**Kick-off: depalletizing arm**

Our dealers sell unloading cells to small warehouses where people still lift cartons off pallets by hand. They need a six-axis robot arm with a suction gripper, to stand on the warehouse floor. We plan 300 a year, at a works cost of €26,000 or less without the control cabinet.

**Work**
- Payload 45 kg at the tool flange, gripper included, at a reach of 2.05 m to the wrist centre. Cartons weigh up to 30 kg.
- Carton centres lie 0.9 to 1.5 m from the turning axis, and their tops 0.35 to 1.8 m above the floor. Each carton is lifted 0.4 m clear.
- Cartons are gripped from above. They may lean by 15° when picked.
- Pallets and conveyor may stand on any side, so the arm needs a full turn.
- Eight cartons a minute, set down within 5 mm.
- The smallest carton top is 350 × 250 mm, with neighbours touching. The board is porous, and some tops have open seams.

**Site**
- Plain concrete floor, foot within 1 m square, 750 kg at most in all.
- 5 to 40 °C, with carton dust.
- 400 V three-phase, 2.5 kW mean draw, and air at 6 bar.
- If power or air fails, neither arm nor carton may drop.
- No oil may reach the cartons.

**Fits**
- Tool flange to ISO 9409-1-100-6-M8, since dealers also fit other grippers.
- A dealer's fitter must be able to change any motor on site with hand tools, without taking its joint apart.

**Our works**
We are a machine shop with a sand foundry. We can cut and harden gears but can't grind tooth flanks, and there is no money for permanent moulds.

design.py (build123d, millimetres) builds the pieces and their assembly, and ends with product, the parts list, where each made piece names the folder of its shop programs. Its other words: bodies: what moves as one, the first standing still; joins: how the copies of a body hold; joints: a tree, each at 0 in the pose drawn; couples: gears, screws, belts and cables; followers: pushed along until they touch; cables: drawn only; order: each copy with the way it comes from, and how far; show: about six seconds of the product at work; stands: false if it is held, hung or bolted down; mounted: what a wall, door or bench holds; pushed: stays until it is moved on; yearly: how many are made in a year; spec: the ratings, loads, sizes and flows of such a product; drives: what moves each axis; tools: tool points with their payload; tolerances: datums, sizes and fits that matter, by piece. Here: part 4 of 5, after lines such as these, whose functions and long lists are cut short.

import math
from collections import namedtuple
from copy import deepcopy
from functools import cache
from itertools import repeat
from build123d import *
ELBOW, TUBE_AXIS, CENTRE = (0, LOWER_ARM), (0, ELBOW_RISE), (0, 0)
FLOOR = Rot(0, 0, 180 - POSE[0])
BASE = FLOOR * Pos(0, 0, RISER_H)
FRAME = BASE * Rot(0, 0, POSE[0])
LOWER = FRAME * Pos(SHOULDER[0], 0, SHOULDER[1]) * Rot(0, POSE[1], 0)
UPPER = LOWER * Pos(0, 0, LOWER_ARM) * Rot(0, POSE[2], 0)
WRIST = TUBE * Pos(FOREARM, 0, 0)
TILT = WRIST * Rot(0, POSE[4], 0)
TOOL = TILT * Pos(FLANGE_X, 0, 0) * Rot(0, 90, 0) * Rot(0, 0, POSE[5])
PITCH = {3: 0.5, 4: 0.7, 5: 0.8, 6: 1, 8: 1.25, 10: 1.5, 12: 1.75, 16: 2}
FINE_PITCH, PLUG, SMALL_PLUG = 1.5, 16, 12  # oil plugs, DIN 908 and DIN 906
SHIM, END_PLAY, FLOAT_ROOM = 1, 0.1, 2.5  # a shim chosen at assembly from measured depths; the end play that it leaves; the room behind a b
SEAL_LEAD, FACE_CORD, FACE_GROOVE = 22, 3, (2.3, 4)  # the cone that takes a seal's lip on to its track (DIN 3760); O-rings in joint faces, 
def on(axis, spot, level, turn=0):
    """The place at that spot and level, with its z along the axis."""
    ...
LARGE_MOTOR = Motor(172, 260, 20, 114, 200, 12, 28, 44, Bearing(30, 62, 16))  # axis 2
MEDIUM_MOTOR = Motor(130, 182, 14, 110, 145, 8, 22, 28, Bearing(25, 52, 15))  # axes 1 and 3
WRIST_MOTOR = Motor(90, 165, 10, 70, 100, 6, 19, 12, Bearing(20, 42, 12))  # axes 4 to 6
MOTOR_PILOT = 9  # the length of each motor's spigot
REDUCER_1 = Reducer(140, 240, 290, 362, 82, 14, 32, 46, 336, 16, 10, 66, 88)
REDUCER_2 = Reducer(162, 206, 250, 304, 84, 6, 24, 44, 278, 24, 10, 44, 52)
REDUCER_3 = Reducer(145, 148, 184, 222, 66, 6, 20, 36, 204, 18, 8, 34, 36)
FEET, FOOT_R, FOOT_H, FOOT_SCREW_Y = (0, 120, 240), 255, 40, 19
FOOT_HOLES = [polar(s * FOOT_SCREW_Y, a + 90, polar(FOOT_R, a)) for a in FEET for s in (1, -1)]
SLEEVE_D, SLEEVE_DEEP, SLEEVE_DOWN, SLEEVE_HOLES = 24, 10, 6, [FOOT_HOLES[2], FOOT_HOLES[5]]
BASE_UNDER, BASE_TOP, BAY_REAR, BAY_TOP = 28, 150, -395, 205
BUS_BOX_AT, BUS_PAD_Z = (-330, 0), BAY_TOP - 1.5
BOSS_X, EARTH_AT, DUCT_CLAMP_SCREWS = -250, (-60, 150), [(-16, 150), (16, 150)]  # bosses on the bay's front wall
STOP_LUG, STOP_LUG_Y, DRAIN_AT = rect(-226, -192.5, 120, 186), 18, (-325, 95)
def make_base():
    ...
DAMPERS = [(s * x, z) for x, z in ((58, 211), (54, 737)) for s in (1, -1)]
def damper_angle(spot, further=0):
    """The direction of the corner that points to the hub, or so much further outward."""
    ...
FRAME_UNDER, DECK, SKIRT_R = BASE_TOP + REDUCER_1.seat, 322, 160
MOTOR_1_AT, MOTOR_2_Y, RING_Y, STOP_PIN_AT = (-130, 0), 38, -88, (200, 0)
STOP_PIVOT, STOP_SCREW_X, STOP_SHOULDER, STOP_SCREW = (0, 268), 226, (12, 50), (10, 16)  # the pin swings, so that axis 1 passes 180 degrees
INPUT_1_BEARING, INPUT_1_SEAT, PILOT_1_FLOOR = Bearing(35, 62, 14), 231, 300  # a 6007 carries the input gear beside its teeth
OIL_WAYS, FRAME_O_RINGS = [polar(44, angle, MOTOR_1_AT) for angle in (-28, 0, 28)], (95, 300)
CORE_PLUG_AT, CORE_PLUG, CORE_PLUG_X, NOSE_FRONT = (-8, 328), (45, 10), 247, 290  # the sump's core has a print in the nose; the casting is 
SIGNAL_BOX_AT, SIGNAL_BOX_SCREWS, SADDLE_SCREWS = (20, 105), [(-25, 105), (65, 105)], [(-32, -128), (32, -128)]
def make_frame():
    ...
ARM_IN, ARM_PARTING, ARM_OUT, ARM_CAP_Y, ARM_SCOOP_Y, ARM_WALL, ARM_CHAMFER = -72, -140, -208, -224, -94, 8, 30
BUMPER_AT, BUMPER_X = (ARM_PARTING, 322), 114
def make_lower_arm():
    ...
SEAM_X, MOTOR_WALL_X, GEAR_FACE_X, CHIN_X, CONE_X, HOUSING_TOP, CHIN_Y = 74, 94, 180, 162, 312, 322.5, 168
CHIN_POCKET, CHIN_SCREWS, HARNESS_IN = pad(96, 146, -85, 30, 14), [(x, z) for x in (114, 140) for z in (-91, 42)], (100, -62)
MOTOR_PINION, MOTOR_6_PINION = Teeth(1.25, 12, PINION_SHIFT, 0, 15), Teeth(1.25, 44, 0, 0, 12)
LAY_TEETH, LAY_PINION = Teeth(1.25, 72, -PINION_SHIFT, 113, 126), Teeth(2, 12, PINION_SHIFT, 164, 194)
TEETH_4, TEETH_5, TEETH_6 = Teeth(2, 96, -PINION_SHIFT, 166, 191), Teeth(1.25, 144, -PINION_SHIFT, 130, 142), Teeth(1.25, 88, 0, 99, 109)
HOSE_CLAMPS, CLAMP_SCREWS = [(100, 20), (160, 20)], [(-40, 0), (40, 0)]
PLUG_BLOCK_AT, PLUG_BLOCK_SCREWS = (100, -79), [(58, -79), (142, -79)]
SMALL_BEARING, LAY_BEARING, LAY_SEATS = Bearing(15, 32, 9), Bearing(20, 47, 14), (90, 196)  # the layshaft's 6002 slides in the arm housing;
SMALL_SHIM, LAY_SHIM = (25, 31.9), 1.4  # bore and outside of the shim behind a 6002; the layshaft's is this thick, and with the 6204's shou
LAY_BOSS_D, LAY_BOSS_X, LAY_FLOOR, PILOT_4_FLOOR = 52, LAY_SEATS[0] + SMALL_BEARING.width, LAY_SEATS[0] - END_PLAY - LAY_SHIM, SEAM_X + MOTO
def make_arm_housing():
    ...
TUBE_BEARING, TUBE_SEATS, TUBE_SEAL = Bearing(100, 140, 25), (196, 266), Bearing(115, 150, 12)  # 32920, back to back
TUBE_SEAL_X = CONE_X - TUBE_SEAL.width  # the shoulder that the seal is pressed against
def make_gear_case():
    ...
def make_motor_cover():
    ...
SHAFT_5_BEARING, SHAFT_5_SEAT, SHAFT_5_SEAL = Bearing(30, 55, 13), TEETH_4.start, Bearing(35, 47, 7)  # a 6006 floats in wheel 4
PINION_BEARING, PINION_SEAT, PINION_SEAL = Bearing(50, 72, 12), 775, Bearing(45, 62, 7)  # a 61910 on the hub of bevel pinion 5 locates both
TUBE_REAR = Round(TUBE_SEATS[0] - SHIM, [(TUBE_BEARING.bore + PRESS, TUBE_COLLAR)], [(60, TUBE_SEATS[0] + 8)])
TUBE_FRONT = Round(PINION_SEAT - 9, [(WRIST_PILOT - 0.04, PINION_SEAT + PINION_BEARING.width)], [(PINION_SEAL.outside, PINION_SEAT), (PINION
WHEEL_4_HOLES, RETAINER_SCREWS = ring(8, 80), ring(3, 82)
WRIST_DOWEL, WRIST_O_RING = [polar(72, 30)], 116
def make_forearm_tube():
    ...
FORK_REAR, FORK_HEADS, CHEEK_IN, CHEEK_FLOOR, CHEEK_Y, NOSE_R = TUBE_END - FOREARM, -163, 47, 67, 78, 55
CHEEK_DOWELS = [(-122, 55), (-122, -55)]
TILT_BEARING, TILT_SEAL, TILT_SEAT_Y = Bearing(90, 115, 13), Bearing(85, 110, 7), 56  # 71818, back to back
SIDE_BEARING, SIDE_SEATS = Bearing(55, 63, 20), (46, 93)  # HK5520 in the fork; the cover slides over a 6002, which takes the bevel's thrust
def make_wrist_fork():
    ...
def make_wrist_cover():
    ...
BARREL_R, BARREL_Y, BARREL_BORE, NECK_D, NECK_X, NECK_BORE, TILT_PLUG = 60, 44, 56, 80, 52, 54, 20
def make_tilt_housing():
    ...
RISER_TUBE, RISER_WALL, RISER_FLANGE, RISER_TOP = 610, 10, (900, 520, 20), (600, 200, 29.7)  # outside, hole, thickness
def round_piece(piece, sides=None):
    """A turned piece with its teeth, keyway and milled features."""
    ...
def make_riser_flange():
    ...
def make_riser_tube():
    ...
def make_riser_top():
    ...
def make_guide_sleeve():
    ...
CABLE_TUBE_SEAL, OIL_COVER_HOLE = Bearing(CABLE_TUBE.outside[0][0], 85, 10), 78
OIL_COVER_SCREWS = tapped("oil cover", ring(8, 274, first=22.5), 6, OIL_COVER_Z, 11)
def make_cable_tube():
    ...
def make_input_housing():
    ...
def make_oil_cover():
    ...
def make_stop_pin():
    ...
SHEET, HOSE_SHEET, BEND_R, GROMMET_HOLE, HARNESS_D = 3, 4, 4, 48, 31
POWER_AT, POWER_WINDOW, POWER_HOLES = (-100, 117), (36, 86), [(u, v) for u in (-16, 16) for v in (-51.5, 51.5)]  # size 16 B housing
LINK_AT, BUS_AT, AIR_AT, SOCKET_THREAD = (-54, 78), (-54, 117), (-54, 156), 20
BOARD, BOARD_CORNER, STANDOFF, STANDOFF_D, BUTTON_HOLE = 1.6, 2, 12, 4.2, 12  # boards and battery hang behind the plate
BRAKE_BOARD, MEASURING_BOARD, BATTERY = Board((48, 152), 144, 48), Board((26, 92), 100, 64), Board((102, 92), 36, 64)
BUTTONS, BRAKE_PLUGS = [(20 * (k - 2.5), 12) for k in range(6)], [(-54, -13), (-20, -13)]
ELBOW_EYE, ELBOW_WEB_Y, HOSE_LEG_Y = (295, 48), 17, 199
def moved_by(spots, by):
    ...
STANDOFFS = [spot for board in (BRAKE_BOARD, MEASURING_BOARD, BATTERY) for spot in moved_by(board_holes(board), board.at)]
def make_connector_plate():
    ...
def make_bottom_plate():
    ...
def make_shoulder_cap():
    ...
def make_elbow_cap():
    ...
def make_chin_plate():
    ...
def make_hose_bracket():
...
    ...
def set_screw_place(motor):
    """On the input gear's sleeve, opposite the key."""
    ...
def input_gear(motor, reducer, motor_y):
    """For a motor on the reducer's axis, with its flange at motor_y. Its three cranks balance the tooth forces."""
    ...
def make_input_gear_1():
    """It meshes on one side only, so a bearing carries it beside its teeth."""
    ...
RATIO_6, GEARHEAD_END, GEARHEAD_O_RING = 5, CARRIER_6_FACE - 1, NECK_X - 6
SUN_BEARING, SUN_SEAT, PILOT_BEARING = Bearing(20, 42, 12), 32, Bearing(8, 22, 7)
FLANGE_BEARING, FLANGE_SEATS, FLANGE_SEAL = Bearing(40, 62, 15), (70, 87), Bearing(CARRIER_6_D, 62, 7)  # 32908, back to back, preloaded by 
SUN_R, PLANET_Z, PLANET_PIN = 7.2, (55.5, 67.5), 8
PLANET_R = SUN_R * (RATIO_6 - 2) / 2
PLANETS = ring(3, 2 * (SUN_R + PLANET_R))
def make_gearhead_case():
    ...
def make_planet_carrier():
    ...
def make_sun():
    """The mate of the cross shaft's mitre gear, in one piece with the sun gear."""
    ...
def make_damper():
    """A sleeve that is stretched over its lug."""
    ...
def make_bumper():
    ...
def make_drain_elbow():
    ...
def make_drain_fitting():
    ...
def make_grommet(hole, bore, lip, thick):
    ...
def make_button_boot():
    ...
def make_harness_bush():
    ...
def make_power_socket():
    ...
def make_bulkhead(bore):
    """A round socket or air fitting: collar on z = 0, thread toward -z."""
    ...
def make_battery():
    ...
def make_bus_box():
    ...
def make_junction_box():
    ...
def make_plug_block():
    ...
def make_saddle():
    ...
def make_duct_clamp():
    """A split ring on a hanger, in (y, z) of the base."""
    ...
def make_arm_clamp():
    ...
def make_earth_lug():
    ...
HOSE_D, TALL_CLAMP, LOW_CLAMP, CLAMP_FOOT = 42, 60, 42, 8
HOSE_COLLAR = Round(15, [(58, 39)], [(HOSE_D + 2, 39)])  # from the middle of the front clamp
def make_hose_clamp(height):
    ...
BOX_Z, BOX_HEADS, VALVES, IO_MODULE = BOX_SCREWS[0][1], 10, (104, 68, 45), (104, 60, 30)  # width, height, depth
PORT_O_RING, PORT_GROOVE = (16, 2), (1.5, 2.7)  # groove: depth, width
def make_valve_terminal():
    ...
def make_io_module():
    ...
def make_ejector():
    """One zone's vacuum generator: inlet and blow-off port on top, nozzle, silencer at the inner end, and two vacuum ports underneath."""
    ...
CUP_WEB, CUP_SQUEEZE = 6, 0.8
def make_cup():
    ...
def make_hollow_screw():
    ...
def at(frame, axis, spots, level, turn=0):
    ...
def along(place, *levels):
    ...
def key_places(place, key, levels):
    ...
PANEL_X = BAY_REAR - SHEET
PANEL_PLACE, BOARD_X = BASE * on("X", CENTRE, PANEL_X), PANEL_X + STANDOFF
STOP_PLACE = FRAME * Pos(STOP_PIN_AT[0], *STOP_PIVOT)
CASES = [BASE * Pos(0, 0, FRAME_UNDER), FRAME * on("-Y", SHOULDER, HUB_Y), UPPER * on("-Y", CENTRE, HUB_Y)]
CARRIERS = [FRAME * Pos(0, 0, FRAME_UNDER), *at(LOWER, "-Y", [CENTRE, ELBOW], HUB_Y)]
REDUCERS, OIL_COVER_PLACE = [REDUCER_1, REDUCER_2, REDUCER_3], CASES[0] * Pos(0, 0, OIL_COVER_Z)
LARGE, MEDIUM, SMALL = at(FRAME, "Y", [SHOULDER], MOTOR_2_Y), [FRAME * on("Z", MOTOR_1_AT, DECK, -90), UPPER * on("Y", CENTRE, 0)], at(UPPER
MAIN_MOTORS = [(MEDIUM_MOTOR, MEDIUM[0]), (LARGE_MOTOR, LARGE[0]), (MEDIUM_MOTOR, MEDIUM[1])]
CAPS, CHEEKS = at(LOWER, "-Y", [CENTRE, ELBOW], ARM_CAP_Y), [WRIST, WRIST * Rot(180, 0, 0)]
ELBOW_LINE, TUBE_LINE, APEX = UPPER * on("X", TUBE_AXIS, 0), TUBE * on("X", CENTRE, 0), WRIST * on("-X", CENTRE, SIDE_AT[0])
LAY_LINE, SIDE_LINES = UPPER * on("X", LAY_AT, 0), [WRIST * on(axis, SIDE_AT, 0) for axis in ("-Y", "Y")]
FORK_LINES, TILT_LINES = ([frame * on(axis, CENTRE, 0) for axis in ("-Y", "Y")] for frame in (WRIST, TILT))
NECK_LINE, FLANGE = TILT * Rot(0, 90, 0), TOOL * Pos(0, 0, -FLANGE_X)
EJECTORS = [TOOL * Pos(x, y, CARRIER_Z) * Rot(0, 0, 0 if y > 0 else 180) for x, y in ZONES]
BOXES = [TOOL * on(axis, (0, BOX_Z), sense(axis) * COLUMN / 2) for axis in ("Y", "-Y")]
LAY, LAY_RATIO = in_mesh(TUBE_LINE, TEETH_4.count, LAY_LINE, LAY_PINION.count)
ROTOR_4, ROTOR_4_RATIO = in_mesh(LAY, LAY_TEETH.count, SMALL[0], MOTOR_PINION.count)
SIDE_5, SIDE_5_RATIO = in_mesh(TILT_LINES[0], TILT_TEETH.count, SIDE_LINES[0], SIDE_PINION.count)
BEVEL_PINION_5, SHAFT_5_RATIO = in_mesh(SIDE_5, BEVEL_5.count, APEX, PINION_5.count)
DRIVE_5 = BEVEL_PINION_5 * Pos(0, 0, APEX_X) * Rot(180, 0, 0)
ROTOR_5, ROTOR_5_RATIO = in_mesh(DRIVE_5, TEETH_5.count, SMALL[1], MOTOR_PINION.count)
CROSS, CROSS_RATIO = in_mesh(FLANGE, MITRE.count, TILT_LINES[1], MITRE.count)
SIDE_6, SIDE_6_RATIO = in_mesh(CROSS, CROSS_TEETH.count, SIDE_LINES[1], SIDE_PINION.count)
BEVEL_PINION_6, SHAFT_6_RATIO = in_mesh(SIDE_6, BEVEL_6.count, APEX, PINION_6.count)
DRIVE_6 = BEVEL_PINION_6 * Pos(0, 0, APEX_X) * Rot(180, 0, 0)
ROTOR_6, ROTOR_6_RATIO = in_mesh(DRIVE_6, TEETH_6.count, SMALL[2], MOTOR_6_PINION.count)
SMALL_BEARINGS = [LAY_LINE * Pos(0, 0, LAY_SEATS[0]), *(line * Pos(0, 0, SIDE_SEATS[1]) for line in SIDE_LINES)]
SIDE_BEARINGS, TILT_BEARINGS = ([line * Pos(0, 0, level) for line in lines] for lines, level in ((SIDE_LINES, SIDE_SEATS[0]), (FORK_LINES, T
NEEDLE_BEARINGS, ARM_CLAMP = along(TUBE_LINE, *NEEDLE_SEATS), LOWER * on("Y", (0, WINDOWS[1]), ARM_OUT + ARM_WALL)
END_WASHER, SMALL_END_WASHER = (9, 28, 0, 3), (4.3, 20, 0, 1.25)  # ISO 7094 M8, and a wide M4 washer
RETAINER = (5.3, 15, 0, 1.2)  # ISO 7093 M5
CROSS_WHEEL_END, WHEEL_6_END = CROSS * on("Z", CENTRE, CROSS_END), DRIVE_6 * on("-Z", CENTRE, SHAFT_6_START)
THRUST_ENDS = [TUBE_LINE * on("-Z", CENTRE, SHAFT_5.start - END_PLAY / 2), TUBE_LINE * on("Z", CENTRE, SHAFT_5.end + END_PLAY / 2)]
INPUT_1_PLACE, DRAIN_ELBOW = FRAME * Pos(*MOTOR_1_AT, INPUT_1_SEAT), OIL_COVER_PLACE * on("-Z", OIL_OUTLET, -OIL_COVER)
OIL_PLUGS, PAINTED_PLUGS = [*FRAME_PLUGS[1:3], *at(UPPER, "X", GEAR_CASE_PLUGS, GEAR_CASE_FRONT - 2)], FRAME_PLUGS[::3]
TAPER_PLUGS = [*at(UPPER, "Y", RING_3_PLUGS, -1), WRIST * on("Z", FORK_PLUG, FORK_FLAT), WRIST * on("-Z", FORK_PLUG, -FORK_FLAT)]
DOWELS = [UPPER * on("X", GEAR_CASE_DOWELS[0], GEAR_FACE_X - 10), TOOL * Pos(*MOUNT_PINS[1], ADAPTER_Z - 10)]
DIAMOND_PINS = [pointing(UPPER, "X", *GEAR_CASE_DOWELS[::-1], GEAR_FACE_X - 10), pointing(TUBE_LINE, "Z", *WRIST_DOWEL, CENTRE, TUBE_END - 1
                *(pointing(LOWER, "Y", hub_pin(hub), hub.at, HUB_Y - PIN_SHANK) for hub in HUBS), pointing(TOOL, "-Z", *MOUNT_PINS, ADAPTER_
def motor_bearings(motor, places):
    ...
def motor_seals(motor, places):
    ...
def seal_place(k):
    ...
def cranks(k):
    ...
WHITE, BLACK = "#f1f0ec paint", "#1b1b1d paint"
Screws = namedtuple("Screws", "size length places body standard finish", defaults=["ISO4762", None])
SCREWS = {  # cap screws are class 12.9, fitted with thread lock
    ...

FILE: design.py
    "Tool flange screw": Screws(CARRIER_6_HOLES.d, 16, at(FLANGE, "Z", CARRIER_6_HOLES.spots, FLANGE_HEADS), "tool"),
    "Adapter screw": Screws(8, 25, at(TOOL, "Z", FLANGE_HOLES, ADAPTER_HEADS), "tool"),
    "Gripper screw": Screws(8, 20, at(TOOL, "-Z", MOUNT_SCREWS, MOUNT_HEADS), "tool"),
    "Tie screw": Screws(8, 120, at(TOOL, "Z", TIES, TIE_HEADS), "tool"),
    "Ejector screw": Screws(6, 70, at(TOOL, "Z", EJECTOR_SCREWS, EJECTOR_HEADS), "tool"),
    "Box screw": Screws(5, 16, [screw for box in BOXES for screw in at(box, "Z", moved_by(BOX_SCREWS, (0, -BOX_Z)), BOX_HEADS)], "tool"),
    "Gripper clamp screw": Screws(6, 30, at(TOOL, "-Z", moved_by(CLAMP_SCREWS, GRIP_CLAMP), ADAPTER_Z - CLAMP_FOOT), "tool"),
}


def screws(name):
    row = SCREWS[name]
    return [place * make_screw(row.standard, row.size, row.length) for place in row.places]


def pilot_ring(pilot):
    return make_o_ring(pilot - 2 * O_GROOVE[0], O_CORD)


if __name__ == "__main__":
    assembly = Compound(children=[
        FLOOR * make_riser_flange(),  # Riser flange-1
        FLOOR * Pos(0, 0, RISER_FLANGE[2]) * make_riser_tube(),  # Riser tube-1
        BASE * make_riser_top(),  # Riser top-1
        *[place * make_guide_sleeve() for place in at(BASE, "Z", SLEEVE_HOLES, -SLEEVE_DOWN)],  # Guide sleeve
        BASE * make_base(),  # Base-1
        *[place * make_ring(17, 30, 0, 3) for place in at(BASE, "Z", FOOT_HOLES, FOOT_H)],  # Foot washer
        BASE * Pos(0, 0, BASE_UNDER - 1) * make_bottom_plate(),  # Bottom plate-1
        PANEL_PLACE * make_connector_plate(),  # Connector plate-1
        BASE * on("-X", POWER_AT, PANEL_X) * make_power_socket(),  # Power socket-1
        *[place * make_nut(4, 7, 3.2) for place in at(BASE, "X", moved_by(POWER_HOLES, POWER_AT), BAY_REAR)],  # Power socket nut
        BASE * on("-X", EARTH_AT, BOSS_X, 180) * make_earth_lug(),  # Earth lug-1
        BASE * on("X", CENTRE, BOSS_X) * make_duct_clamp(),  # Duct clamp-1
        *[place * make_bulkhead(0) for place in at(BASE, "-X", [LINK_AT, BUS_AT], PANEL_X)],  # Signal socket
        BASE * on("-X", AIR_AT, PANEL_X) * make_bulkhead(8),  # Air inlet-1
        *[place * make_nut(SOCKET_THREAD, 30, 10) for place in at(BASE, "X", [LINK_AT, BUS_AT, AIR_AT], BAY_REAR)],  # Socket nut
        *[place * make_ring(3, STANDOFF_D, 0, STANDOFF) for place in at(BASE, "X", STANDOFFS, PANEL_X)],  # Standoff
        *[place * make_button_boot() for place in at(BASE, "-X", moved_by(BUTTONS, BRAKE_BOARD.at), BAY_REAR)],  # Button boot
        BASE * on("X", BRAKE_BOARD.at, BOARD_X) * make_brake_board(),  # Brake release board-1
        BASE * on("X", MEASURING_BOARD.at, BOARD_X) * make_measuring_board(),  # Measuring board-1
        BASE * on("X", BATTERY.at, BOARD_X) * make_battery(),  # Backup battery-1
        BASE * Pos(*BUS_BOX_AT, BUS_PAD_Z) * make_bus_box(),  # Bus box-1

        CASES[0] * make_reducer_case(REDUCER_1),  # Reducer 1 case-1
        CASES[0] * make_pin_ring(REDUCER_1),  # Reducer 1 pin ring-1
        *[CASES[0] * place * make_bearing(main_bearing(REDUCER_1), "whole") for place in main_bearing_places(REDUCER_1)],  # Reducer 1 main bearing
        seal_place(0) * make_reducer_seal(REDUCER_1),  # Reducer 1 seal-1
        CASES[0] * Pos(0, 0, -REDUCER_1.seat - 8) * pilot_ring(REDUCER_1.pilot),  # Reducer 1 O-ring-1
        CARRIERS[0] * make_carrier(REDUCER_1),  # Reducer 1 carrier-1
        *[CARRIERS[0] * place * make_disc(REDUCER_1) for place in disc_places(REDUCER_1)],  # Reducer 1 disc
        *[place * make_crank(REDUCER_1) for place in cranks(0)],  # Reducer 1 crank
        CARRIERS[0] * make_centre_gear(),  # Reducer 1 centre gear-1
        CARRIERS[0] * Pos(-REDUCER_1.cranks, 0) * make_idler(),  # Reducer 1 idler-1
        MEDIUM[0] * make_input_gear_1(),  # Reducer 1 input gear-1
        INPUT_1_PLACE * make_bearing(INPUT_1_BEARING, "outer", True),  # Input bearing outer-1
        INPUT_1_PLACE * make_bearing(INPUT_1_BEARING, "inner", True),  # Input bearing inner-1
        CARRIERS[0] * make_cable_tube(),  # Cable tube-1
        FRAME * Pos(*MOTOR_1_AT, 0) * make_input_housing(),  # Input bearing housing-1
        OIL_COVER_PLACE * make_oil_cover(),  # Oil cover-1
        OIL_COVER_PLACE * Rot(180, 0, 0) * make_seal(CABLE_TUBE_SEAL),  # Cable tube seal-1
        DRAIN_ELBOW * make_drain_elbow(),  # Drain elbow-1
        BASE * on("-Z", DRAIN_AT, BASE_UNDER) * make_drain_fitting(),  # Drain fitting-1
        FRAME * make_frame(),  # Frame-1
        FRAME * Pos(0, 0, FRAME_UNDER + FACE_GROOVE[0] / 2) * make_o_ring(FRAME_O_RINGS[0], FACE_CORD),  # Frame inner O-ring-1
        FRAME * Pos(0, 0, FRAME_UNDER + FACE_GROOVE[0] / 2) * make_o_ring(FRAME_O_RINGS[1], FACE_CORD),  # Frame outer O-ring-1
        FRAME * on("X", CORE_PLUG_AT, CORE_PLUG_X) * make_core_plug(),  # Core plug-1
        STOP_PLACE * make_stop_pin(),  # Stop pin-1
        FRAME * on("X", STOP_PIVOT, STOP_SCREW_X) * make_shoulder_screw(),  # Stop pin screw-1
        FRAME * Pos(*SIGNAL_BOX_AT, DECK) * make_junction_box(),  # Junction box-1
        FRAME * Pos(0, SADDLE_SCREWS[0][1], DECK) * make_saddle(),  # Harness saddle-1
        *[place * make_plug(PLUG) for place in OIL_PLUGS],  # Oil plug
        *[place * make_plug(PLUG) for place in PAINTED_PLUGS],  # Painted plug

        CASES[1] * make_reducer_case(REDUCER_2),  # Reducer 2 case-1
        CASES[1] * make_pin_ring(REDUCER_2),  # Reducer 2 pin ring-1
        *[CASES[1] * place * make_bearing(main_bearing(REDUCER_2), "whole") for place in main_bearing_places(REDUCER_2)],  # Reducer 2 main bearing
        seal_place(1) * make_reducer_seal(REDUCER_2),  # Reducer 2 seal-1
        CASES[1] * Pos(0, 0, -REDUCER_2.seat - 8) * pilot_ring(REDUCER_2.pilot),  # Reducer 2 O-ring-1
        CARRIERS[1] * make_carrier(REDUCER_2),  # Reducer 2 carrier-1
        *[CARRIERS[1] * place * make_disc(REDUCER_2) for place in disc_places(REDUCER_2)],  # Reducer 2 disc
        *[place * make_crank(REDUCER_2) for place in cranks(1)],  # Reducer 2 crank
        LARGE[0] * input_gear(LARGE_MOTOR, REDUCER_2, MOTOR_2_Y),  # Reducer 2 input gear-1
        LOWER * make_lower_arm(),  # Lower arm-1
        CAPS[0] * make_shoulder_cap(),  # Shoulder cap-1
        CAPS[1] * make_elbow_cap(),  # Elbow cap-1
        *[place * make_grommet(GROMMET_HOLE, 40, 4, 3) for place in CAPS],  # Grommet
        UPPER * on("Y", ELBOW_EYE, ELBOW_WEB_Y) * make_grommet(GROMMET_HOLE, HARNESS_D, 4, 3),  # Gripping grommet-1
        ARM_CLAMP * make_arm_clamp(),  # Arm clamp-1
        *[LOWER * on("Y", spot, ARM_SCOOP_Y, -damper_angle(spot)) * make_damper() for spot in DAMPERS],  # Damper
        LOWER * on("X", BUMPER_AT, BUMPER_X) * make_bumper(),  # Bumper-1

        CASES[2] * make_reducer_case(REDUCER_3),  # Reducer 3 case-1
        CASES[2] * make_pin_ring(REDUCER_3),  # Reducer 3 pin ring-1
        *[CASES[2] * place * make_bearing(main_bearing(REDUCER_3), "whole") for place in main_bearing_places(REDUCER_3)],  # Reducer 3 main bearing
        seal_place(2) * make_reducer_seal(REDUCER_3),  # Reducer 3 seal-1

        CASES[2] * Pos(0, 0, -REDUCER_3.seat - 8) * pilot_ring(REDUCER_3.pilot),  # Reducer 3 O-ring-1
        CARRIERS[2] * make_carrier(REDUCER_3),  # Reducer 3 carrier-1
        *[CARRIERS[2] * place * make_disc(REDUCER_3) for place in disc_places(REDUCER_3)],  # Reducer 3 disc
        *[place * make_crank(REDUCER_3) for place in cranks(2)],  # Reducer 3 crank
        MEDIUM[1] * input_gear(MEDIUM_MOTOR, REDUCER_3, 0),  # Reducer 3 input gear-1
        *[place * set_screw_place(motor) * make_headless(SET_SCREW, SET_SCREW) for motor, place in MAIN_MOTORS],  # Set screw

        LARGE[0] * make_motor_case(LARGE_MOTOR),  # Large motor case-1
        LARGE[0] * make_stator(LARGE_MOTOR),  # Large motor stator-1
        LARGE[0] * make_rotor(LARGE_MOTOR),  # Large motor rotor-1
        *[place * make_bearing(LARGE_MOTOR.bearing, "whole") for place in motor_bearings(LARGE_MOTOR, LARGE)],  # Large motor bearing
        *[place * make_motor_seal(LARGE_MOTOR) for place in motor_seals(LARGE_MOTOR, LARGE)],  # Large motor seal
        LARGE[0] * make_brake(LARGE_MOTOR),  # Large motor brake-1
        LARGE[0] * make_resolver(LARGE_MOTOR),  # Large motor resolver-1
        LARGE[0] * make_motor_end(LARGE_MOTOR, LARGE_MOTOR.length),  # Large motor end cover-1
        LARGE[0] * Pos(0, 0, -MOTOR_PILOT / 2) * pilot_ring(LARGE_MOTOR.pilot),  # Large motor O-ring-1
        *[place * make_motor_case(MEDIUM_MOTOR) for place in MEDIUM],  # Medium motor case
        *[place * make_stator(MEDIUM_MOTOR) for place in MEDIUM],  # Medium motor stator
        *[place * make_rotor(MEDIUM_MOTOR) for place in MEDIUM],  # Medium motor rotor
        *[place * make_bearing(MEDIUM_MOTOR.bearing, "whole") for place in motor_bearings(MEDIUM_MOTOR, MEDIUM)],  # Medium motor bearing
        *[place * make_motor_seal(MEDIUM_MOTOR) for place in motor_seals(MEDIUM_MOTOR, MEDIUM)],  # Medium motor seal
        *[place * make_brake(MEDIUM_MOTOR) for place in MEDIUM],  # Medium motor brake
        *[place * make_resolver(MEDIUM_MOTOR) for place in MEDIUM],  # Medium motor resolver
        MEDIUM[0] * make_motor_end(MEDIUM_MOTOR, MOTOR_1_HOOD),  # Medium motor hood-1
        MEDIUM[1] * make_motor_end(MEDIUM_MOTOR, MEDIUM_MOTOR.length),  # Medium motor end cover-1
        *[place * Pos(0, 0, -MOTOR_PILOT / 2) * pilot_ring(MEDIUM_MOTOR.pilot) for place in MEDIUM],  # Medium motor O-ring
        *[place * make_motor_case(WRIST_MOTOR) for place in SMALL],  # Wrist motor case
        *[place * make_stator(WRIST_MOTOR) for place in SMALL],  # Wrist motor stator
        ROTOR_4 * make_rotor(WRIST_MOTOR, LAY_TEETH),  # Motor 4 rotor with pinion-1
        ROTOR_5 * make_rotor(WRIST_MOTOR, TEETH_5),  # Motor 5 rotor with pinion-1
        ROTOR_6 * make_rotor(WRIST_MOTOR, TEETH_6, MOTOR_6_PINION),  # Motor 6 rotor with pinion-1
        *[place * make_bearing(WRIST_MOTOR.bearing, "outer") for place in SMALL],  # Wrist motor front bearing outer
        *[place * make_bearing(WRIST_MOTOR.bearing, "inner") for place in SMALL],  # Wrist motor front bearing inner
        *[place * make_bearing(WRIST_MOTOR.bearing, "whole") for place in motor_bearings(WRIST_MOTOR, SMALL)[1::2]],  # Wrist motor bearing
        *[place * make_motor_seal(WRIST_MOTOR) for place in motor_seals(WRIST_MOTOR, SMALL)],  # Wrist motor seal
        *[place * make_brake(WRIST_MOTOR) for place in SMALL],  # Wrist motor brake
        *[place * make_resolver(WRIST_MOTOR) for place in SMALL],  # Wrist motor resolver
        *[place * make_motor_end(WRIST_MOTOR, WRIST_MOTOR.length) for place in SMALL],  # Wrist motor end cover
        *[place * Pos(0, 0, -MOTOR_PILOT / 2) * pilot_ring(WRIST_MOTOR.pilot) for place in SMALL],  # Wrist motor O-ring

        UPPER * make_arm_housing(),  # Arm housing-1
        *[place * make_headless(SMALL_PLUG, 10) for place in TAPER_PLUGS],  # Taper plug
        UPPER * make_gear_case(),  # Gear case-1
        *[place * make_dowel(8, 20) for place in DOWELS],  # Dowel
        *[place * make_diamond_pin(8, 20) for place in DIAMOND_PINS],  # Diamond pin
        UPPER * make_motor_cover(),  # Motor cover-1
        UPPER * on("-Y", CENTRE, CHIN_Y + SHEET) * make_chin_plate(),  # Chin plate-1
        UPPER * on("-X", PLUG_BLOCK_AT, SEAM_X) * make_plug_block(),  # Plug block-1
        UPPER * on("X", HARNESS_IN, CHIN_X) * make_harness_bush(),  # Harness bush-1
        UPPER * make_elbow_bracket(),  # Elbow bracket-1
        UPPER * make_hose_bracket(),  # Hose bracket-1
        *[place * make_hose_clamp(TALL_CLAMP) for place in at(UPPER, "Z", HOSE_CLAMPS, HOUSING_TOP + HOSE_SHEET, 90)],  # Hose clamp
        UPPER * on("X", (HOSE_CLAMPS[1][1], HOUSING_TOP + HOSE_SHEET + TALL_CLAMP), HOSE_CLAMPS[1][0]) * round_piece(HOSE_COLLAR),  # Hose collar-1

        LAY * make_layshaft(),  # Layshaft-1
        LAY * make_lay_wheel(),  # Lay wheel-1
        *[place * make_key(KEY_15) for place in key_places(LAY, KEY_15, LAYSHAFT_KEYS)],  # Layshaft key
        LAY * make_ring(20.1, 28, LAY_PINION.end, LAY_SEATS[1]),  # Support washer-1
        LAY_LINE * Pos(0, 0, LAY_SEATS[1]) * make_bearing(LAY_BEARING, "outer", True),  # Lay bearing outer-1
        LAY_LINE * Pos(0, 0, LAY_SEATS[1]) * make_bearing(LAY_BEARING, "inner", True),  # Lay bearing inner-1
        LAY_LINE * make_ring(*SMALL_SHIM, LAY_FLOOR, LAY_FLOOR + LAY_SHIM),  # Lay shim-1
        *[place * make_bearing(SMALL_BEARING, "outer", True) for place in SMALL_BEARINGS],  # Small bearing outer
        *[place * make_bearing(SMALL_BEARING, "inner", True) for place in SMALL_BEARINGS],  # Small bearing inner
        TUBE_LINE * make_forearm_tube(),  # Forearm tube-1
        TUBE_LINE * make_wheel_4(),  # Wheel 4-1
        *[place * make_bearing(TUBE_BEARING, "outer") for place in along(ELBOW_LINE, *TUBE_SEATS)],  # Tube bearing outer
        *[place * make_bearing(TUBE_BEARING, "inner") for place in along(TUBE_LINE, *TUBE_SEATS)],  # Tube bearing inner
        TUBE_LINE * make_ring(100.1, 120, TUBE_REAR.start, TUBE_SEATS[0]),  # Tube shim-1
        TUBE_LINE * make_seal_ring(),  # Seal ring-1
        ELBOW_LINE * Pos(0, 0, TUBE_SEAL_X) * make_seal(TUBE_SEAL),  # Tube seal-1
        DRIVE_5 * make_shaft_5(),  # Shaft 5-1
        DRIVE_5 * make_wheel_5(),  # Wheel 5-1
        BEVEL_PINION_5 * make_bevel(PINION_5),  # Bevel pinion 5-1
        DRIVE_5 * Pos(0, 0, SHAFT_5_END - NOSE_LENGTH / 2) * make_o_ring(*SHAFT_5_O_RING),  # Shaft 5 O-ring-1
        key_places(DRIVE_5, KEY_30, SHAFT_5_KEYS)[0] * make_key(KEY_30),  # Wheel 5 key-1
        key_places(DRIVE_5, KEY_30, SHAFT_5_KEYS)[1] * make_key(KEY_30),  # Pinion 5 key-1
        TUBE_LINE * Pos(0, 0, SHAFT_5_SEAT) * make_bearing(SHAFT_5_BEARING, "outer", True),  # Shaft bearing outer-1
        TUBE_LINE * Pos(0, 0, SHAFT_5_SEAT) * make_bearing(SHAFT_5_BEARING, "inner", True),  # Shaft bearing inner-1
        TUBE_LINE * Pos(0, 0, SHAFT_5_SEAL_AT) * make_seal(SHAFT_5_SEAL),  # Shaft 5 seal-1
        TUBE_LINE * on("-Z", CENTRE, TUBE_FRONT.start + PINION_SEAL.width) * make_seal(PINION_SEAL),  # Pinion seal-1
        TUBE_LINE * Pos(0, 0, PINION_SEAT) * make_bearing(PINION_BEARING, "outer"),  # Pinion bearing outer-1
        TUBE_LINE * Pos(0, 0, PINION_SEAT) * make_bearing(PINION_BEARING, "inner"),  # Pinion bearing inner-1
        TUBE_LINE * make_ring(50.1, 57, TUBE_FRONT.end, TUBE_FRONT.end + SHIM),  # Pinion 5 shim-1
        *[place * make_ring(*RETAINER) for place in at(TUBE_LINE, "Z", RETAINER_SCREWS, TUBE_FRONT.end)],  # Retainer washer
        DRIVE_6 * make_shaft_6(),  # Shaft 6-1
        DRIVE_6 * make_wheel_6(),  # Wheel 6-1
        BEVEL_PINION_6 * make_bevel(PINION_6),  # Bevel pinion 6-1
        *[place * make_key(KEY_12) for place in key_places(DRIVE_6, KEY_12, SHAFT_6_KEYS)],  # Shaft 6 key
        *[place * make_needle_cup(NEEDLE_BEARING) for place in NEEDLE_BEARINGS],  # Needle bearing cup
        *[place * make_needle_cage(NEEDLE_BEARING) for place in NEEDLE_BEARINGS],  # Needle bearing cage
        *[TUBE_LINE * on(axis, CENTRE, level) * make_seal(SHAFT_6_SEAL) for axis, level in zip(("Z", "-Z"), SHAFT_6_SEALS)],  # Shaft 6 seal
        *[place * make_ring(12.25, 23, 0, THRUST_WASHER) for place in THRUST_ENDS],  # Thrust washer
        *[place * make_ring(12.1, 18, THRUST_WASHER, THRUST_WASHER + SHIM) for place in THRUST_ENDS],  # Shaft 6 shim
        WHEEL_6_END * make_ring(*SMALL_END_WASHER),  # Wheel 6 washer-1

        WRIST * make_wrist_fork(),  # Wrist fork-1
        WRIST * on("X", CENTRE, FORK_REAR + FACE_GROOVE[0] / 2) * make_o_ring(WRIST_O_RING, FACE_CORD),  # Wrist O-ring-1
        *[cheek * make_wrist_cover() for cheek in CHEEKS],  # Wrist cover
        *[place * make_dowel(5, 12) for cheek in CHEEKS for place in at(cheek, "Y", CHEEK_DOWELS, CHEEK_Y - 6)],  # Cover dowel
        SIDE_5 * make_bevel(BEVEL_5),  # Bevel wheel 5-1
        SIDE_6 * make_bevel(BEVEL_6),  # Bevel wheel 6-1
        *[place * make_side_shaft() for place in (SIDE_5, SIDE_6)],  # Side pinion shaft
        *[place * make_needle_cup(SIDE_BEARING) for place in SIDE_BEARINGS],  # Side bearing cup
        *[place * make_needle_cage(SIDE_BEARING) for place in SIDE_BEARINGS],  # Side bearing cage
        *[line * Pos(0, 0, SIDE_SEATS[1] + SMALL_BEARING.width) * make_ring(*SMALL_SHIM, 0, SHIM) for line in SIDE_LINES],  # Side shim
        *[place * make_bearing(TILT_BEARING, "outer") for place in TILT_BEARINGS],  # Tilt bearing outer
        *[place * make_bearing(TILT_BEARING, "inner") for place in TILT_BEARINGS],  # Tilt bearing inner
        *[line * on("-Z", CENTRE, TILT_SEAT_Y - 1) * make_seal(TILT_SEAL) for line in FORK_LINES],  # Tilt seal
        *[line * make_ring(90.1, 100, JOURNAL_Y, JOURNAL_Y + SHIM) for line in TILT_LINES],  # Tilt shim
        TILT * make_tilt_housing(),  # Tilt housing-1
        TILT * on("-X", CENTRE, 3 - BARREL_R) * make_plug(TILT_PLUG),  # Access plug-1
        TILT_LINES[0] * make_tilt_wheel(),  # Tilt wheel-1
        TILT_LINES[1] * make_trunnion(),  # Trunnion-1
        *[place * make_bearing(CROSS_BEARING, "outer") for place in along(TILT_LINES[1], *CROSS_SEATS)],  # Cross bearing outer
        *[place * make_bearing(CROSS_BEARING, "inner") for place in along(CROSS, *CROSS_SEATS)],  # Cross bearing inner
        CROSS * make_cross_shaft(),  # Cross shaft-1
        CROSS * make_cross_wheel(),  # Cross wheel-1
        CROSS * make_ring(25.1, 30, CROSS_SEATS[0] + CROSS_BEARING.width, CROSS_SEATS[1]),  # Cross spacer-1
        CROSS * make_bevel(MITRE),  # Mitre gear-1
        CROSS * make_ring(25.1, 30, MITRE_BACK, CROSS_SEATS[0]),  # Mitre shim-1
        *[place * make_key(KEY_25) for place in key_places(CROSS, KEY_25, CROSS_KEYS)],  # Mitre key
        CROSS_WHEEL_END * make_ring(*END_WASHER),  # End washer-1
        NECK_LINE * make_gearhead_case(),  # Reducer 6 case-1
        NECK_LINE * Pos(0, 0, GEARHEAD_O_RING) * pilot_ring(NECK_BORE),  # Reducer 6 O-ring-1
        FLANGE * make_sun(),  # Reducer 6 input gear-1
        NECK_LINE * Pos(0, 0, SUN_SEAT) * make_bearing(SUN_BEARING, "outer"),  # Reducer 6 input bearing outer-1
        NECK_LINE * Pos(0, 0, SUN_SEAT) * make_bearing(SUN_BEARING, "inner"),  # Reducer 6 input bearing inner-1
        FLANGE * Pos(0, 0, FLANGE_SEATS[0] - 2) * make_bearing(PILOT_BEARING, "whole"),  # Reducer 6 pilot bearing-1
        *[place * make_ring(PLANET_PIN + 0.05, 2 * PLANET_R - 0.3, *PLANET_Z) for place in at(FLANGE, "Z", PLANETS, 0)],  # Reducer 6 planet
        FLANGE * make_planet_carrier(),  # Reducer 6 carrier-1
        *[place * make_bearing(FLANGE_BEARING, "outer") for place in along(NECK_LINE, *FLANGE_SEATS)],  # Reducer 6 main bearing outer
        *[place * make_bearing(FLANGE_BEARING, "inner") for place in along(NECK_LINE, *FLANGE_SEATS)],  # Reducer 6 main bearing inner
        NECK_LINE * Pos(0, 0, GEARHEAD_END - 1 - FLANGE_SEAL.width) * make_seal(FLANGE_SEAL),  # Reducer 6 seal-1
        FLANGE * make_tool_flange(),  # Tool flange-1

        TOOL * make_adapter(),  # Gripper adapter-1
        TOOL * make_hose_arm(),  # Hose arm-1
        TOOL * on("-Z", GRIP_CLAMP, ADAPTER_Z) * make_hose_clamp(LOW_CLAMP),  # Gripper hose clamp-1
        *[place * make_nut(6, 10, 7) for place in at(TOOL, "Z", moved_by(CLAMP_SCREWS, GRIP_CLAMP), ARM_Z)],  # Clamp nut
        TOOL * make_column(),  # Gripper column-1
        BOXES[0] * make_valve_terminal(),  # Valve terminal-1
        BOXES[1] * make_io_module(),  # IO module-1
        TOOL * make_ejector_carrier(),  # Ejector carrier-1
        *[place * make_ejector() for place in EJECTORS],  # Ejector
        *[place * make_o_ring(*PORT_O_RING) for place in at(TOOL, "Z", CUPS, EJECTOR_Z - PORT_GROOVE[0] / 2)],  # Ejector O-ring
        TOOL * make_cup_plate(),  # Cup plate-1
        *[place * make_cup() for place in at(TOOL, "Z", CUPS, CUP_PLATE_Z)],  # Suction cup
        *[place * make_hollow_screw() for place in at(TOOL, "Z", CUPS, CUP_PLATE_Z + CUP_WEB - CUP_SQUEEZE)],  # Hollow screw

        *screws("Foot screw"),  # Foot screw
        *screws("Bottom plate screw"),  # Bottom plate screw
        *screws("Connector plate screw"),  # Connector plate screw
        *screws("Power socket screw"),  # Power socket screw
        *screws("Earth screw"),  # Earth screw
        *screws("Duct clamp screw"),  # Duct clamp screw
        *screws("Board screw"),  # Board screw
        *screws("Bus box screw"),  # Bus box screw
        *screws("Reducer 1 screw"),  # Reducer 1 screw
        *screws("Oil cover screw"),  # Oil cover screw
        *screws("Frame screw"),  # Frame screw
        *screws("Motor 1 screw"),  # Motor 1 screw
        *screws("Motor 2 screw"),  # Motor 2 screw
        *screws("Reducer 2 screw"),  # Reducer 2 screw
        *screws("Junction box screw"),  # Junction box screw
        *screws("Saddle screw"),  # Saddle screw
        *screws("Shoulder hub screw"),  # Shoulder hub screw
        *screws("Elbow hub screw"),  # Elbow hub screw
        *screws("Cap screw"),  # Cap screw
        *screws("Bumper screw"),  # Bumper screw
        *screws("Arm clamp screw"),  # Arm clamp screw
        *screws("Reducer 3 screw"),  # Reducer 3 screw
        *screws("Motor 3 screw"),  # Motor 3 screw
        *screws("Wrist motor screw"),  # Wrist motor screw
        *screws("Gear case screw"),  # Gear case screw
        *screws("Motor cover screw"),  # Motor cover screw
        *screws("Plug block screw"),  # Plug block screw
        *screws("Chin plate screw"),  # Chin plate screw
        *screws("Elbow bracket screw"),  # Elbow bracket screw
        *screws("Hose bracket screw"),  # Hose bracket screw
        *screws("Hose clamp screw"),  # Hose clamp screw
        *screws("Wheel 4 screw"),  # Wheel 4 screw
        *screws("Retainer screw"),  # Retainer screw
        *screws("Wrist screw"),  # Wrist screw
        *screws("Wrist cover screw"),  # Wrist cover screw
        *screws("Wheel 6 screw"),  # Wheel 6 screw
        *screws("Pinion 6 screw"),  # Pinion 6 screw
        *screws("Bevel wheel 5 screw"),  # Bevel wheel 5 screw
        *screws("Bevel wheel 6 screw"),  # Bevel wheel 6 screw
        *screws("Trunnion screw"),  # Trunnion screw
        *screws("Reducer 6 screw"),  # Reducer 6 screw
        *screws("Cross wheel screw"),  # Cross wheel screw
        *screws("Mitre screw"),  # Mitre screw
        *screws("Tool flange screw"),  # Tool flange screw
        *screws("Adapter screw"),  # Adapter screw
        *screws("Gripper screw"),  # Gripper screw
        *screws("Tie screw"),  # Tie screw
        *screws("Ejector screw"),  # Ejector screw
        *screws("Box screw"),  # Box screw
        *screws("Gripper clamp screw"),  # Gripper clamp screw
    ])


# ---------------------------------------------------------------- pieces
IRON, CAST_ALLOY, GEAR_STEEL, SHAFT_STEEL, MILD_STEEL, ALLOY = "ductile iron", "aluminium A356", "case-hardening steel 16MnCr5", "alloy steel 42CrMo4", "mild steel S235", "aluminium 6061-T6"
CARBON_STEEL, BRACKET_STEEL, GREY, RUBBER, PLASTIC = "steel C45", "structural steel S355", "#d9d9d6 paint", "black rubber", "black plastic"
MADE = {
    (MILD_STEEL, GREY): ["Riser flange", "Riser tube", "Riser top"],
    (IRON, WHITE): ["Base", "Frame", "Lower arm", "Forearm tube", "Wrist fork", "Tilt housing"],
    (CAST_ALLOY, WHITE): ["Arm housing", "Gear case", "Motor cover", "Wrist cover"],
    (MILD_STEEL, WHITE): ["Bottom plate", "Connector plate", "Shoulder cap", "Elbow cap", "Chin plate"],
    (BRACKET_STEEL, WHITE): ["Elbow bracket"],
    (BRACKET_STEEL, BLACK): ["Hose bracket"],
    (CARBON_STEEL, "steel"): ["Cable tube", "Seal ring"],
    (CARBON_STEEL, "zinc steel"): ["Guide sleeve"],
    (SHAFT_STEEL, "zinc steel"): ["Stop pin"],
    (GEAR_STEEL, "steel"): ["Layshaft", "Lay wheel", "Wheel 4", "Wheel 5", "Wheel 6", "Side pinion shaft", "Tilt wheel", "Cross wheel"],
    (SHAFT_STEEL, "steel"): ["Shaft 5", "Shaft 6", "Trunnion", "Cross shaft"],
    (SHAFT_STEEL, WHITE): ["Tool flange"],
    (ALLOY, BLACK): ["Gripper adapter", "Hose arm", "Gripper column", "Ejector carrier"],
    (ALLOY, "aluminium"): ["Oil cover", "Input bearing housing", "Cup plate"],
    ("FR4", "green"): ["Brake release board", "Measuring board"],
}


def xyz(vector):
    return [round(v, 6) for v in vector]


def unit(name, prefix, parts):
    """The parts of one bought unit: part -> grams, or (grams, material, finish)."""
    rows = {part: row if isinstance(row, tuple) else (row, "steel", "steel") for part, row in parts.items()}
    return {f"{prefix} {part}".strip(): {"bought": name, "grams": grams, "material": material, "finish": finish} for part, (grams, material, finish) in rows.items()}


def male(d, pitch, start, end):
    return {"male": True, "d": d, "pitch": pitch, "from": [0, 0, start], "to": [0, 0, end]}


def female(holes):
    return [{"male": False, "d": holes.d, "pitch": holes.pitch, "from": [*spot, holes.top], "to": [*spot, holes.top - holes.depth]} for spot in holes.spots]


def reducer_parts(k, name, case, pins, bearing, seal, carrier, disc, crank, gear, extra=()):
    parts = unit(f"{name}, {REDUCERS[k].ratio}:1", f"Reducer {k + 1}", {"case": (case, "steel", WHITE), "pin ring": pins, "main bearing": bearing, "seal": (seal, "rubber NBR", RUBBER),
                                                                       "carrier": (carrier, "steel", WHITE), "disc": disc, "crank": crank, "input gear": gear, **dict(extra)})
    screw = set_screw_place(MAIN_MOTORS[k][0])
    parts[f"Reducer {k + 1} input gear"]["threads"] = [{"male": False, "d": SET_SCREW, "pitch": PITCH[SET_SCREW], "from": xyz(screw.position), "to": xyz((screw * Pos(0, 0, -SET_SCREW)).position)}]
    if k:
        parts[f"Reducer {k + 1} carrier"]["threads"] = female(output_holes(REDUCERS[k]))
    else:
        holes = OIL_COVER_SCREWS
        parts["Reducer 1 case"]["threads"] = [{"male": False, "d": holes.d, "pitch": holes.pitch, "from": [*spot, holes.top], "to": [*spot, holes.top + holes.depth]} for spot in holes.spots]
    return parts


def motor_parts(name, prefix, case, stator, bearing, seal, brake, resolver, end, extra):
    return unit(name, prefix, {"case": (case, "aluminium", WHITE), "stator": (stator, "steel", "copper"), "bearing": bearing, "brake": brake, "resolver": (resolver, "steel", "copper"),
                               "seal": (seal, "rubber FKM", RUBBER), "end cover": (end, "aluminium", WHITE), **extra})


def bought(name, grams, material="steel", finish="steel", **more):
    return {"bought": name, "grams": grams, "material": material, "finish": finish, **more}


def o_ring(bore, cord):
    return {"bought": f"ORING {bore}x{cord}"}


def parallel_key(key):
    return bought(f"parallel key DIN 6885 A {key.width}x{key.height}x{key.length}", round(key.width * key.height * key.length * 0.0072, 1))


def shaft_seal(size, grams):
    return bought(f"radial shaft seal DIN 3760 {size.bore}x{size.outside}x{size.width} NBR", grams, "rubber NBR", RUBBER)


def bevel(gear, grams):
    return bought(f"hardened and lapped bevel gear, module {gear.module}, {gear.count} teeth", grams, **({"threads": female(gear.holes)} if gear.holes else {}))


def shim(size, grams, thick=SHIM):
    return bought(f"precision shim ring {size}x{thick}, graded in steps of 0.02", grams)


WRIST_MOTOR_NAME = "AC servo motor 90 mm, 400 V 1.3 kW 4.2 N m, with FKM shaft seal, resolver and 24 V brake 5 N m"
REDUCER_6_NAME, HOSE_CLAMP_NAME = f"planetary gearbox 110 N m, {RATIO_6}:1, with output flange and mitre input gear", "conduit holder NW36, tall, with collar"
PIECES = {
    **{name: {"folder": name.lower().replace(" ", "_"), "material": material, "finish": finish} for (material, finish), names in MADE.items() for name in names},
    **{name: {"bought": f"{row.standard} M{row.size}x{row.length}", **({"finish": row.finish} if row.finish else {})} for name, row in SCREWS.items()},
    **reducer_parts(0, "hollow cycloidal reducer 2000 N m", 8200, 800, 700, 60, 17900, 3100, 760, 710, {"centre gear": 230, "idler": 305}),
    **reducer_parts(1, "cycloidal reducer 3700 N m", 7500, 700, 560, 50, 13400, 2300, 490, 250),
    **reducer_parts(2, "cycloidal reducer 1250 N m", 3500, 400, 280, 30, 5100, 870, 210, 110),

    **unit(REDUCER_6_NAME, "Reducer 6", {"case": (1130, "steel", WHITE), "input gear": 210, "input bearing outer": 48, "input bearing inner": 22, "pilot bearing": 12, "planet": 29,
                                         "main bearing outer": 105, "main bearing inner": 55, "seal": (7, "rubber NBR", RUBBER)}),
    "Reducer 6 carrier": bought(REDUCER_6_NAME, 510, threads=female(CARRIER_6_HOLES)),
    **motor_parts("AC servo motor 172 mm, 400 V 7 kW 24 N m, wound for 5000 rpm (70 V at 1000 rpm), with FKM shaft seal, resolver and 24 V brake 35 N m", "Large motor", 7000, 8800, 200, 12, 2600, 200, 1500, {"rotor": 6300}),
    **motor_parts("AC servo motor 130 mm, 400 V 3.5 kW 11.5 N m, wound for 4500 rpm (78 V at 1000 rpm), with FKM shaft seal, resolver and 24 V brake 16 N m", "Medium motor", 2700, 3600, 130, 9, 1100, 150, 600, {"rotor": 2500, "hood": (900, "aluminium", WHITE)}),
    **motor_parts(WRIST_MOTOR_NAME, "Wrist motor", 1000, 1450, 70, 8, 450, 100, 280, {"front bearing outer": 48, "front bearing inner": 22}),
    **unit(WRIST_MOTOR_NAME, "", {"Motor 4 rotor with pinion": 1250, "Motor 5 rotor with pinion": 1320, "Motor 6 rotor with pinion": 1480}),
    **{f"{name} O-ring": o_ring(size.pilot - 2 * O_GROOVE[0], O_CORD) for name, size in
       zip(("Reducer 1", "Reducer 2", "Reducer 3", "Large motor", "Medium motor", "Wrist motor"), (*REDUCERS, LARGE_MOTOR, MEDIUM_MOTOR, WRIST_MOTOR))},
    "Reducer 6 O-ring": o_ring(NECK_BORE - 2 * O_GROOVE[0], O_CORD), "Frame inner O-ring": o_ring(FRAME_O_RINGS[0], FACE_CORD), "Frame outer O-ring": o_ring(FRAME_O_RINGS[1], FACE_CORD),
    "Wrist O-ring": o_ring(WRIST_O_RING, FACE_CORD), "Shaft 5 O-ring": o_ring(*SHAFT_5_O_RING), "Ejector O-ring": o_ring(*PORT_O_RING),
    "Small bearing outer": {"bought": "BEARING 6002"}, "Small bearing inner": {"bought": "BEARING 6002"}, "Lay bearing outer": {"bought": "BEARING 6204"}, "Lay bearing inner": {"bought": "BEARING 6204"},
    **unit("taper roller bearing 32920, 100x140x25", "Tube bearing", {"outer": 800, "inner": 350}),
    **unit("ball bearing 6007, 35x62x14", "Input bearing", {"outer": 105, "inner": 50}),
    **unit("ball bearing 6006, 30x55x13", "Shaft bearing", {"outer": 80, "inner": 40}),
    **unit("ball bearing 61910, 50x72x12", "Pinion bearing", {"outer": 88, "inner": 47}),
    **unit("needle bearing HK5520, 55x63x20", "Side bearing", {"cup": 38, "cage": 40}),
    **unit("angular contact ball bearing 71818, 90x115x13", "Tilt bearing", {"outer": 190, "inner": 100}),
    **unit("taper roller bearing 32905, 25x42x12", "Cross bearing", {"outer": 42, "inner": 22}),
    **unit("needle bearing HK1212, 12x18x12", "Needle bearing", {"cup": 5, "cage": 4}),
    "Cable tube seal": shaft_seal(CABLE_TUBE_SEAL, 28), "Tube seal": shaft_seal(TUBE_SEAL, 55), "Tilt seal": shaft_seal(TILT_SEAL, 24),
    "Shaft 5 seal": shaft_seal(SHAFT_5_SEAL, 7), "Pinion seal": shaft_seal(PINION_SEAL, 12), "Shaft 6 seal": shaft_seal(SHAFT_6_SEAL, 1),
    "Bevel pinion 5": bevel(PINION_5, 360), "Bevel wheel 5": bevel(BEVEL_5, 560), "Bevel pinion 6": bevel(PINION_6, 55), "Bevel wheel 6": bevel(BEVEL_6, 390), "Mitre gear": bevel(MITRE, 200),
    "Layshaft key": parallel_key(KEY_15), "Wheel 5 key": parallel_key(KEY_30), "Pinion 5 key": parallel_key(KEY_30), "Shaft 6 key": parallel_key(KEY_12), "Mitre key": parallel_key(KEY_25),
    "Tube shim": shim("100x120", 27), "Tilt shim": shim("90x100", 12), "Pinion 5 shim": shim("50x57", 5), "Shaft 6 shim": shim("12x18", 1), "Side shim": shim("25x32", 2), "Mitre shim": shim("25x30", 2),
    "Lay shim": shim("25x32", 3, LAY_SHIM),
    "Retainer washer": bought("washer ISO 7093 M5", 1.5), "Support washer": bought("support washer DIN 988 S 20x28x2", 5),
    "Cross spacer": bought("ground bearing spacer 25x30x3", 5),
    "Thrust washer": bought("bronze thrust washer 12x23x1.5", 4, "bronze", "bronze"), "Wheel 6 washer": bought("wide washer 4.3x20x1.25", 3), "End washer": bought("washer ISO 7094 M8", 13),
    "Set screw": {"bought": f"ISO4026 M{SET_SCREW}x{SET_SCREW}"}, "Foot washer": {"bought": "ISO7089 M16"}, "Socket nut": {"bought": f"ISO4035 M{SOCKET_THREAD}x{FINE_PITCH}"}, "Clamp nut": {"bought": "ISO7040 M6"}, "Power socket nut": {"bought": "ISO4032 M4"},
    "Standoff": {"bought": f"STANDOFF M3x{STANDOFF}"}, "Dowel": {"bought": "ISO2338 8x20"}, "Diamond pin": bought("diamond locating pin 8x20, hardened", 6), "Cover dowel": {"bought": "ISO2338 5x12"},
    "Oil plug": bought("screw plug DIN 908 M16x1.5 with sealing ring", 24, finish="blackened steel", threads=[male(PLUG, FINE_PITCH, 0, -12)]),
    "Painted plug": bought("screw plug DIN 908 M16x1.5 with sealing ring", 24, finish=WHITE, threads=[male(PLUG, FINE_PITCH, 0, -12)]),
    "Core plug": bought("sealing cap DIN 443 45 mm", 32, finish="blackened steel"),
    "Drain elbow": bought("swivel elbow fitting M12x1.5 for 10 mm tube", 45, "brass", "nickel", threads=[male(SMALL_PLUG, FINE_PITCH, 0, -10)]),
    "Drain fitting": bought("drain fitting M16x1.5 for 10 mm tube, with sealing cap", 55, "brass", "nickel", threads=[male(PLUG, FINE_PITCH, 0, -12)]),
    "Taper plug": bought("taper screw plug DIN 906 M12x1.5", 6, finish="blackened steel", threads=[male(SMALL_PLUG, FINE_PITCH, 0, -10)]),
    "Access plug": bought("screw plug DIN 908 M20x1.5 with sealing ring", 38, finish=WHITE, threads=[male(TILT_PLUG, FINE_PITCH, 0, -12)]),
    "Stop pin screw": bought("shoulder screw ISO 7379 12x50 M10", 70, threads=[male(STOP_SCREW[0], PITCH[STOP_SCREW[0]], -STOP_SHOULDER[1], -STOP_SHOULDER[1] - STOP_SCREW[1])]),
    "Hollow screw": bought("hollow screw M12x18", 8, "aluminium", "aluminium", threads=[male(12, PITCH[12], 0, -18)]),
    "Power socket": bought("modular heavy-duty socket size 16 B, 500 V, 3 contacts 70 A, 6 contacts 40 A and 17 contacts 16 A, with earth contact", 380, "aluminium", BLACK),
    "Signal socket": bought("12-pole panel socket M20", 55, "brass", "nickel", threads=[male(SOCKET_THREAD, FINE_PITCH, 0, -18)]),
    "Air inlet": bought("bulkhead push-in fitting M20 for 10 mm tube", 60, "brass", "nickel", threads=[male(SOCKET_THREAD, FINE_PITCH, 0, -18)]),
    "Button boot": bought("silicone push-button boot", 1, "silicone", RUBBER),
    "Backup battery": bought("primary lithium battery pack 7.2 V 2.6 Ah, not rechargeable, with protection diode and fuse", 55, "ABS", PLASTIC),
    "Bus box": bought("fieldbus connection box 24 V", 240, "PBT-GF30", PLASTIC), "Junction box": bought("harness junction box for two motors, terminals 500 V 57 A", 380, "aluminium", WHITE),
    "Plug block": bought("bulkhead plug block for four motors, 500 V 25 A", 40, "PBT-GF30", PLASTIC), "Harness saddle": bought("rubber-lined saddle clamp for 31 mm", 80, finish="zinc steel"),
    "Duct clamp": bought("hanging harness clamp 46 mm", 130, finish="zinc steel"), "Arm clamp": bought("split harness clamp 31 mm", 90, "PA6-GF30", PLASTIC),
    "Earth lug": bought("crimped ring lug 6 mm2 for M6", 3, "copper", "copper"),
    "Grommet": bought("grommet 48x40x3", 11, "rubber EPDM", RUBBER), "Gripping grommet": bought("split grommet 48x31x3", 16, "rubber EPDM", RUBBER), "Harness bush": bought("cable bush 46x38", 11, "rubber EPDM", RUBBER),
    "Damper": bought("polyurethane damper sleeve, 90 Shore A", 36, "polyurethane rubber", "#4a4a48 plastic"), "Bumper": bought("polyurethane bumper", 80, "polyurethane", PLASTIC),
    "Hose clamp": bought(HOSE_CLAMP_NAME, 125, "PA6-GF30", PLASTIC), "Hose collar": bought(HOSE_CLAMP_NAME, 30, "PA6", "#8d8f92 plastic"),
    "Gripper hose clamp": bought("conduit holder NW36", 105, "PA6-GF30", PLASTIC),
    "Valve terminal": bought("valve terminal 24 V 12 W, six 3/2 supply valves, six 2/2 blow-off valves and six vacuum switches", 800, "aluminium", BLACK),
    "IO module": bought("fieldbus I/O module 24 V, 12 outputs and 6 inputs", 280, "PBT-GF30", PLASTIC),
    "Ejector": bought("multi-stage vacuum ejector with check valve, blow-off port and silencer, -70 kPa", 480, "PA6-GF30", PLASTIC),
    "Suction cup": bought("bellows suction cup 62x66", 48, "rubber NBR", "#1f7a3d plastic"),
}


# ---------------------------------------------------------------- bodies
def each(name, *numbers):
    return [f"{name}-{k}" for k in numbers]


def first(name, count):
    return each(name, *range(1, count + 1))


def one(*names):
    return [f"{name}-1" for name in names]


def reducer_case(n):
    return [*one(f"Reducer {n} case", f"Reducer {n} pin ring", f"Reducer {n} seal"), *first(f"Reducer {n} main bearing", 2)]


def reducer_output(n):  # discs, cranks and gears go round with the carrier, and also turn in it
    return [f"Reducer {n} carrier-1", *first(f"Reducer {n} disc", 2), *first(f"Reducer {n} crank", 3), *(one("Reducer 1 centre gear", "Reducer 1 idler") if n == 1 else [])]


MOTORS = {1: ("Medium motor", 1), 2: ("Large motor", 1), 3: ("Medium motor", 2), 4: ("Wrist motor", 1), 5: ("Wrist motor", 2), 6: ("Wrist motor", 3)}
ROTORS = {n: f"{kind} rotor-{k}" if n < 4 else f"Motor {n} rotor with pinion-1" for n, (kind, k) in MOTORS.items()}
CAGES = {"motor 5 bearing": "Wrist motor front bearing inner-2", "motor 6 cage": "Wrist motor front bearing outer-3", "motor 6 bearing": "Wrist motor front bearing inner-3"}


def motor_part(n, part):
    return f"{MOTORS[n][0]} {part}-{MOTORS[n][1]}"


def motor_unit(n):
    kind, k = MOTORS[n]
    end = "Medium motor hood-1" if n == 1 else "Medium motor end cover-1" if n == 3 else motor_part(n, "end cover")
    bearings = each(f"{kind} bearing", 2 * k - 1, 2 * k) if n < 4 else [motor_part(n, part) for part in ("front bearing outer", "front bearing inner", "bearing")]
    return [*(motor_part(n, part) for part in ("case", "seal", "stator", "brake", "resolver")), end, *bearings, ROTORS[n]]


def motor_fixed(*axes):
    return [copy for n in axes for copy in [*motor_unit(n)[:-1], motor_part(n, "O-ring")] if copy not in CAGES.values()]


GEARHEAD_FIXED = [*one("Reducer 6 case", "Reducer 6 input bearing outer", "Reducer 6 seal"), *first("Reducer 6 main bearing outer", 2)]
GEARHEAD_INPUT = one("Reducer 6 input gear", "Reducer 6 input bearing inner")
GEARHEAD_OUTPUT = [*one("Reducer 6 carrier", "Reducer 6 pilot bearing"), *first("Reducer 6 planet", 3), *first("Reducer 6 main bearing inner", 2)]  # the planets also turn on their pins
BODIES = {
    "base": [*one("Riser flange", "Riser tube", "Riser top", "Base", "Reducer 1 O-ring", "Oil cover", "Cable tube seal"), *reducer_case(1)],
    "frame": [*one("Frame", "Core plug", "Cable tube", "Input bearing housing", "Stop pin screw", "Junction box", "Harness saddle", "Reducer 2 O-ring", "Frame inner O-ring", "Frame outer O-ring", "Input bearing outer"),
              *first("Oil plug", 2), *first("Painted plug", 2), *reducer_output(1), *reducer_case(2), *motor_fixed(1, 2)],
    "stop pin": one("Stop pin"),
    "lower arm": [*one("Lower arm", "Shoulder cap", "Elbow cap", "Bumper", "Arm clamp"), *first("Grommet", 2), *first("Damper", 4), *each("Diamond pin", 4, 5), *reducer_output(2), *reducer_output(3)],
    "upper arm": [*one("Arm housing", "Gear case", "Motor cover", "Chin plate", "Plug block", "Harness bush", "Elbow bracket", "Hose bracket", "Tube seal", "Reducer 3 O-ring"),
                  *one("Gripping grommet", "Dowel", "Diamond pin", "Hose collar", "Small bearing outer", "Lay bearing outer", "Lay shim"), *first("Taper plug", 2), *first("Hose clamp", 2), *each("Oil plug", 3, 4), *first("Tube bearing outer", 2), *reducer_case(3), *motor_fixed(3, 4, 5, 6)],
    "forearm": [*one("Forearm tube", "Seal ring", "Tube shim", "Wheel 4", "Wrist fork", "Wrist O-ring", "Side bearing cage", "Shaft bearing outer", "Pinion bearing outer", "Shaft 5 seal", "Pinion seal"), "Diamond pin-2",
                *first("Tube bearing inner", 2), *first("Retainer washer", 3), *first("Wrist cover", 2), *first("Cover dowel", 4), *each("Small bearing outer", 2, 3), *first("Side bearing cup", 2),
                *first("Side shim", 2), *first("Tilt bearing outer", 2), *first("Tilt seal", 2), *each("Taper plug", 3, 4)],
    "tilt housing": [*one("Tilt housing", "Access plug", "Tilt wheel", "Trunnion", "Reducer 6 O-ring"), *GEARHEAD_FIXED, *first("Tilt shim", 2), *first("Tilt bearing inner", 2), *first("Cross bearing outer", 2)],
    "tool": [*one("Tool flange", "Gripper adapter", "Hose arm", "Gripper hose clamp", "Gripper column", "Valve terminal", "IO module", "Ejector carrier", "Cup plate"), *GEARHEAD_OUTPUT,
             "Dowel-2", *each("Diamond pin", 3, 6), *first("Clamp nut", 2), *first("Ejector", 6), *first("Ejector O-ring", 12), *first("Suction cup", 12), *first("Hollow screw", 12)],
    **{f"rotor {n}": [ROTORS[n], *([f"Reducer {n} input gear-1", f"Set screw-{n}"] if n < 4 else [])] for n in MOTORS},
    **{body: [copy] for body, copy in CAGES.items()},
    "layshaft": one("Layshaft", "Lay wheel", "Layshaft key", "Support washer", "Small bearing inner", "Lay bearing inner"),
    "shaft 5": [*one("Shaft 5", "Wheel 5", "Bevel pinion 5", "Wheel 5 key", "Pinion 5 key", "Shaft bearing inner", "Pinion bearing inner", "Pinion 5 shim", "Shaft 5 O-ring"), *first("Needle bearing cup", 3), *first("Shaft 6 seal", 2)],
    "shaft 6 cages": first("Needle bearing cage", 3),
    "shaft 6": [*one("Shaft 6", "Wheel 6", "Bevel pinion 6", "Wheel 6 washer"), *first("Shaft 6 key", 2), *first("Thrust washer", 2), *first("Shaft 6 shim", 2)],
    "side shaft 5": [*one("Side pinion shaft", "Bevel wheel 5"), "Small bearing inner-2"],
    "side shaft 6 cage": ["Side bearing cage-2"],
    "side shaft 6": ["Side pinion shaft-2", "Bevel wheel 6-1", "Small bearing inner-3"],
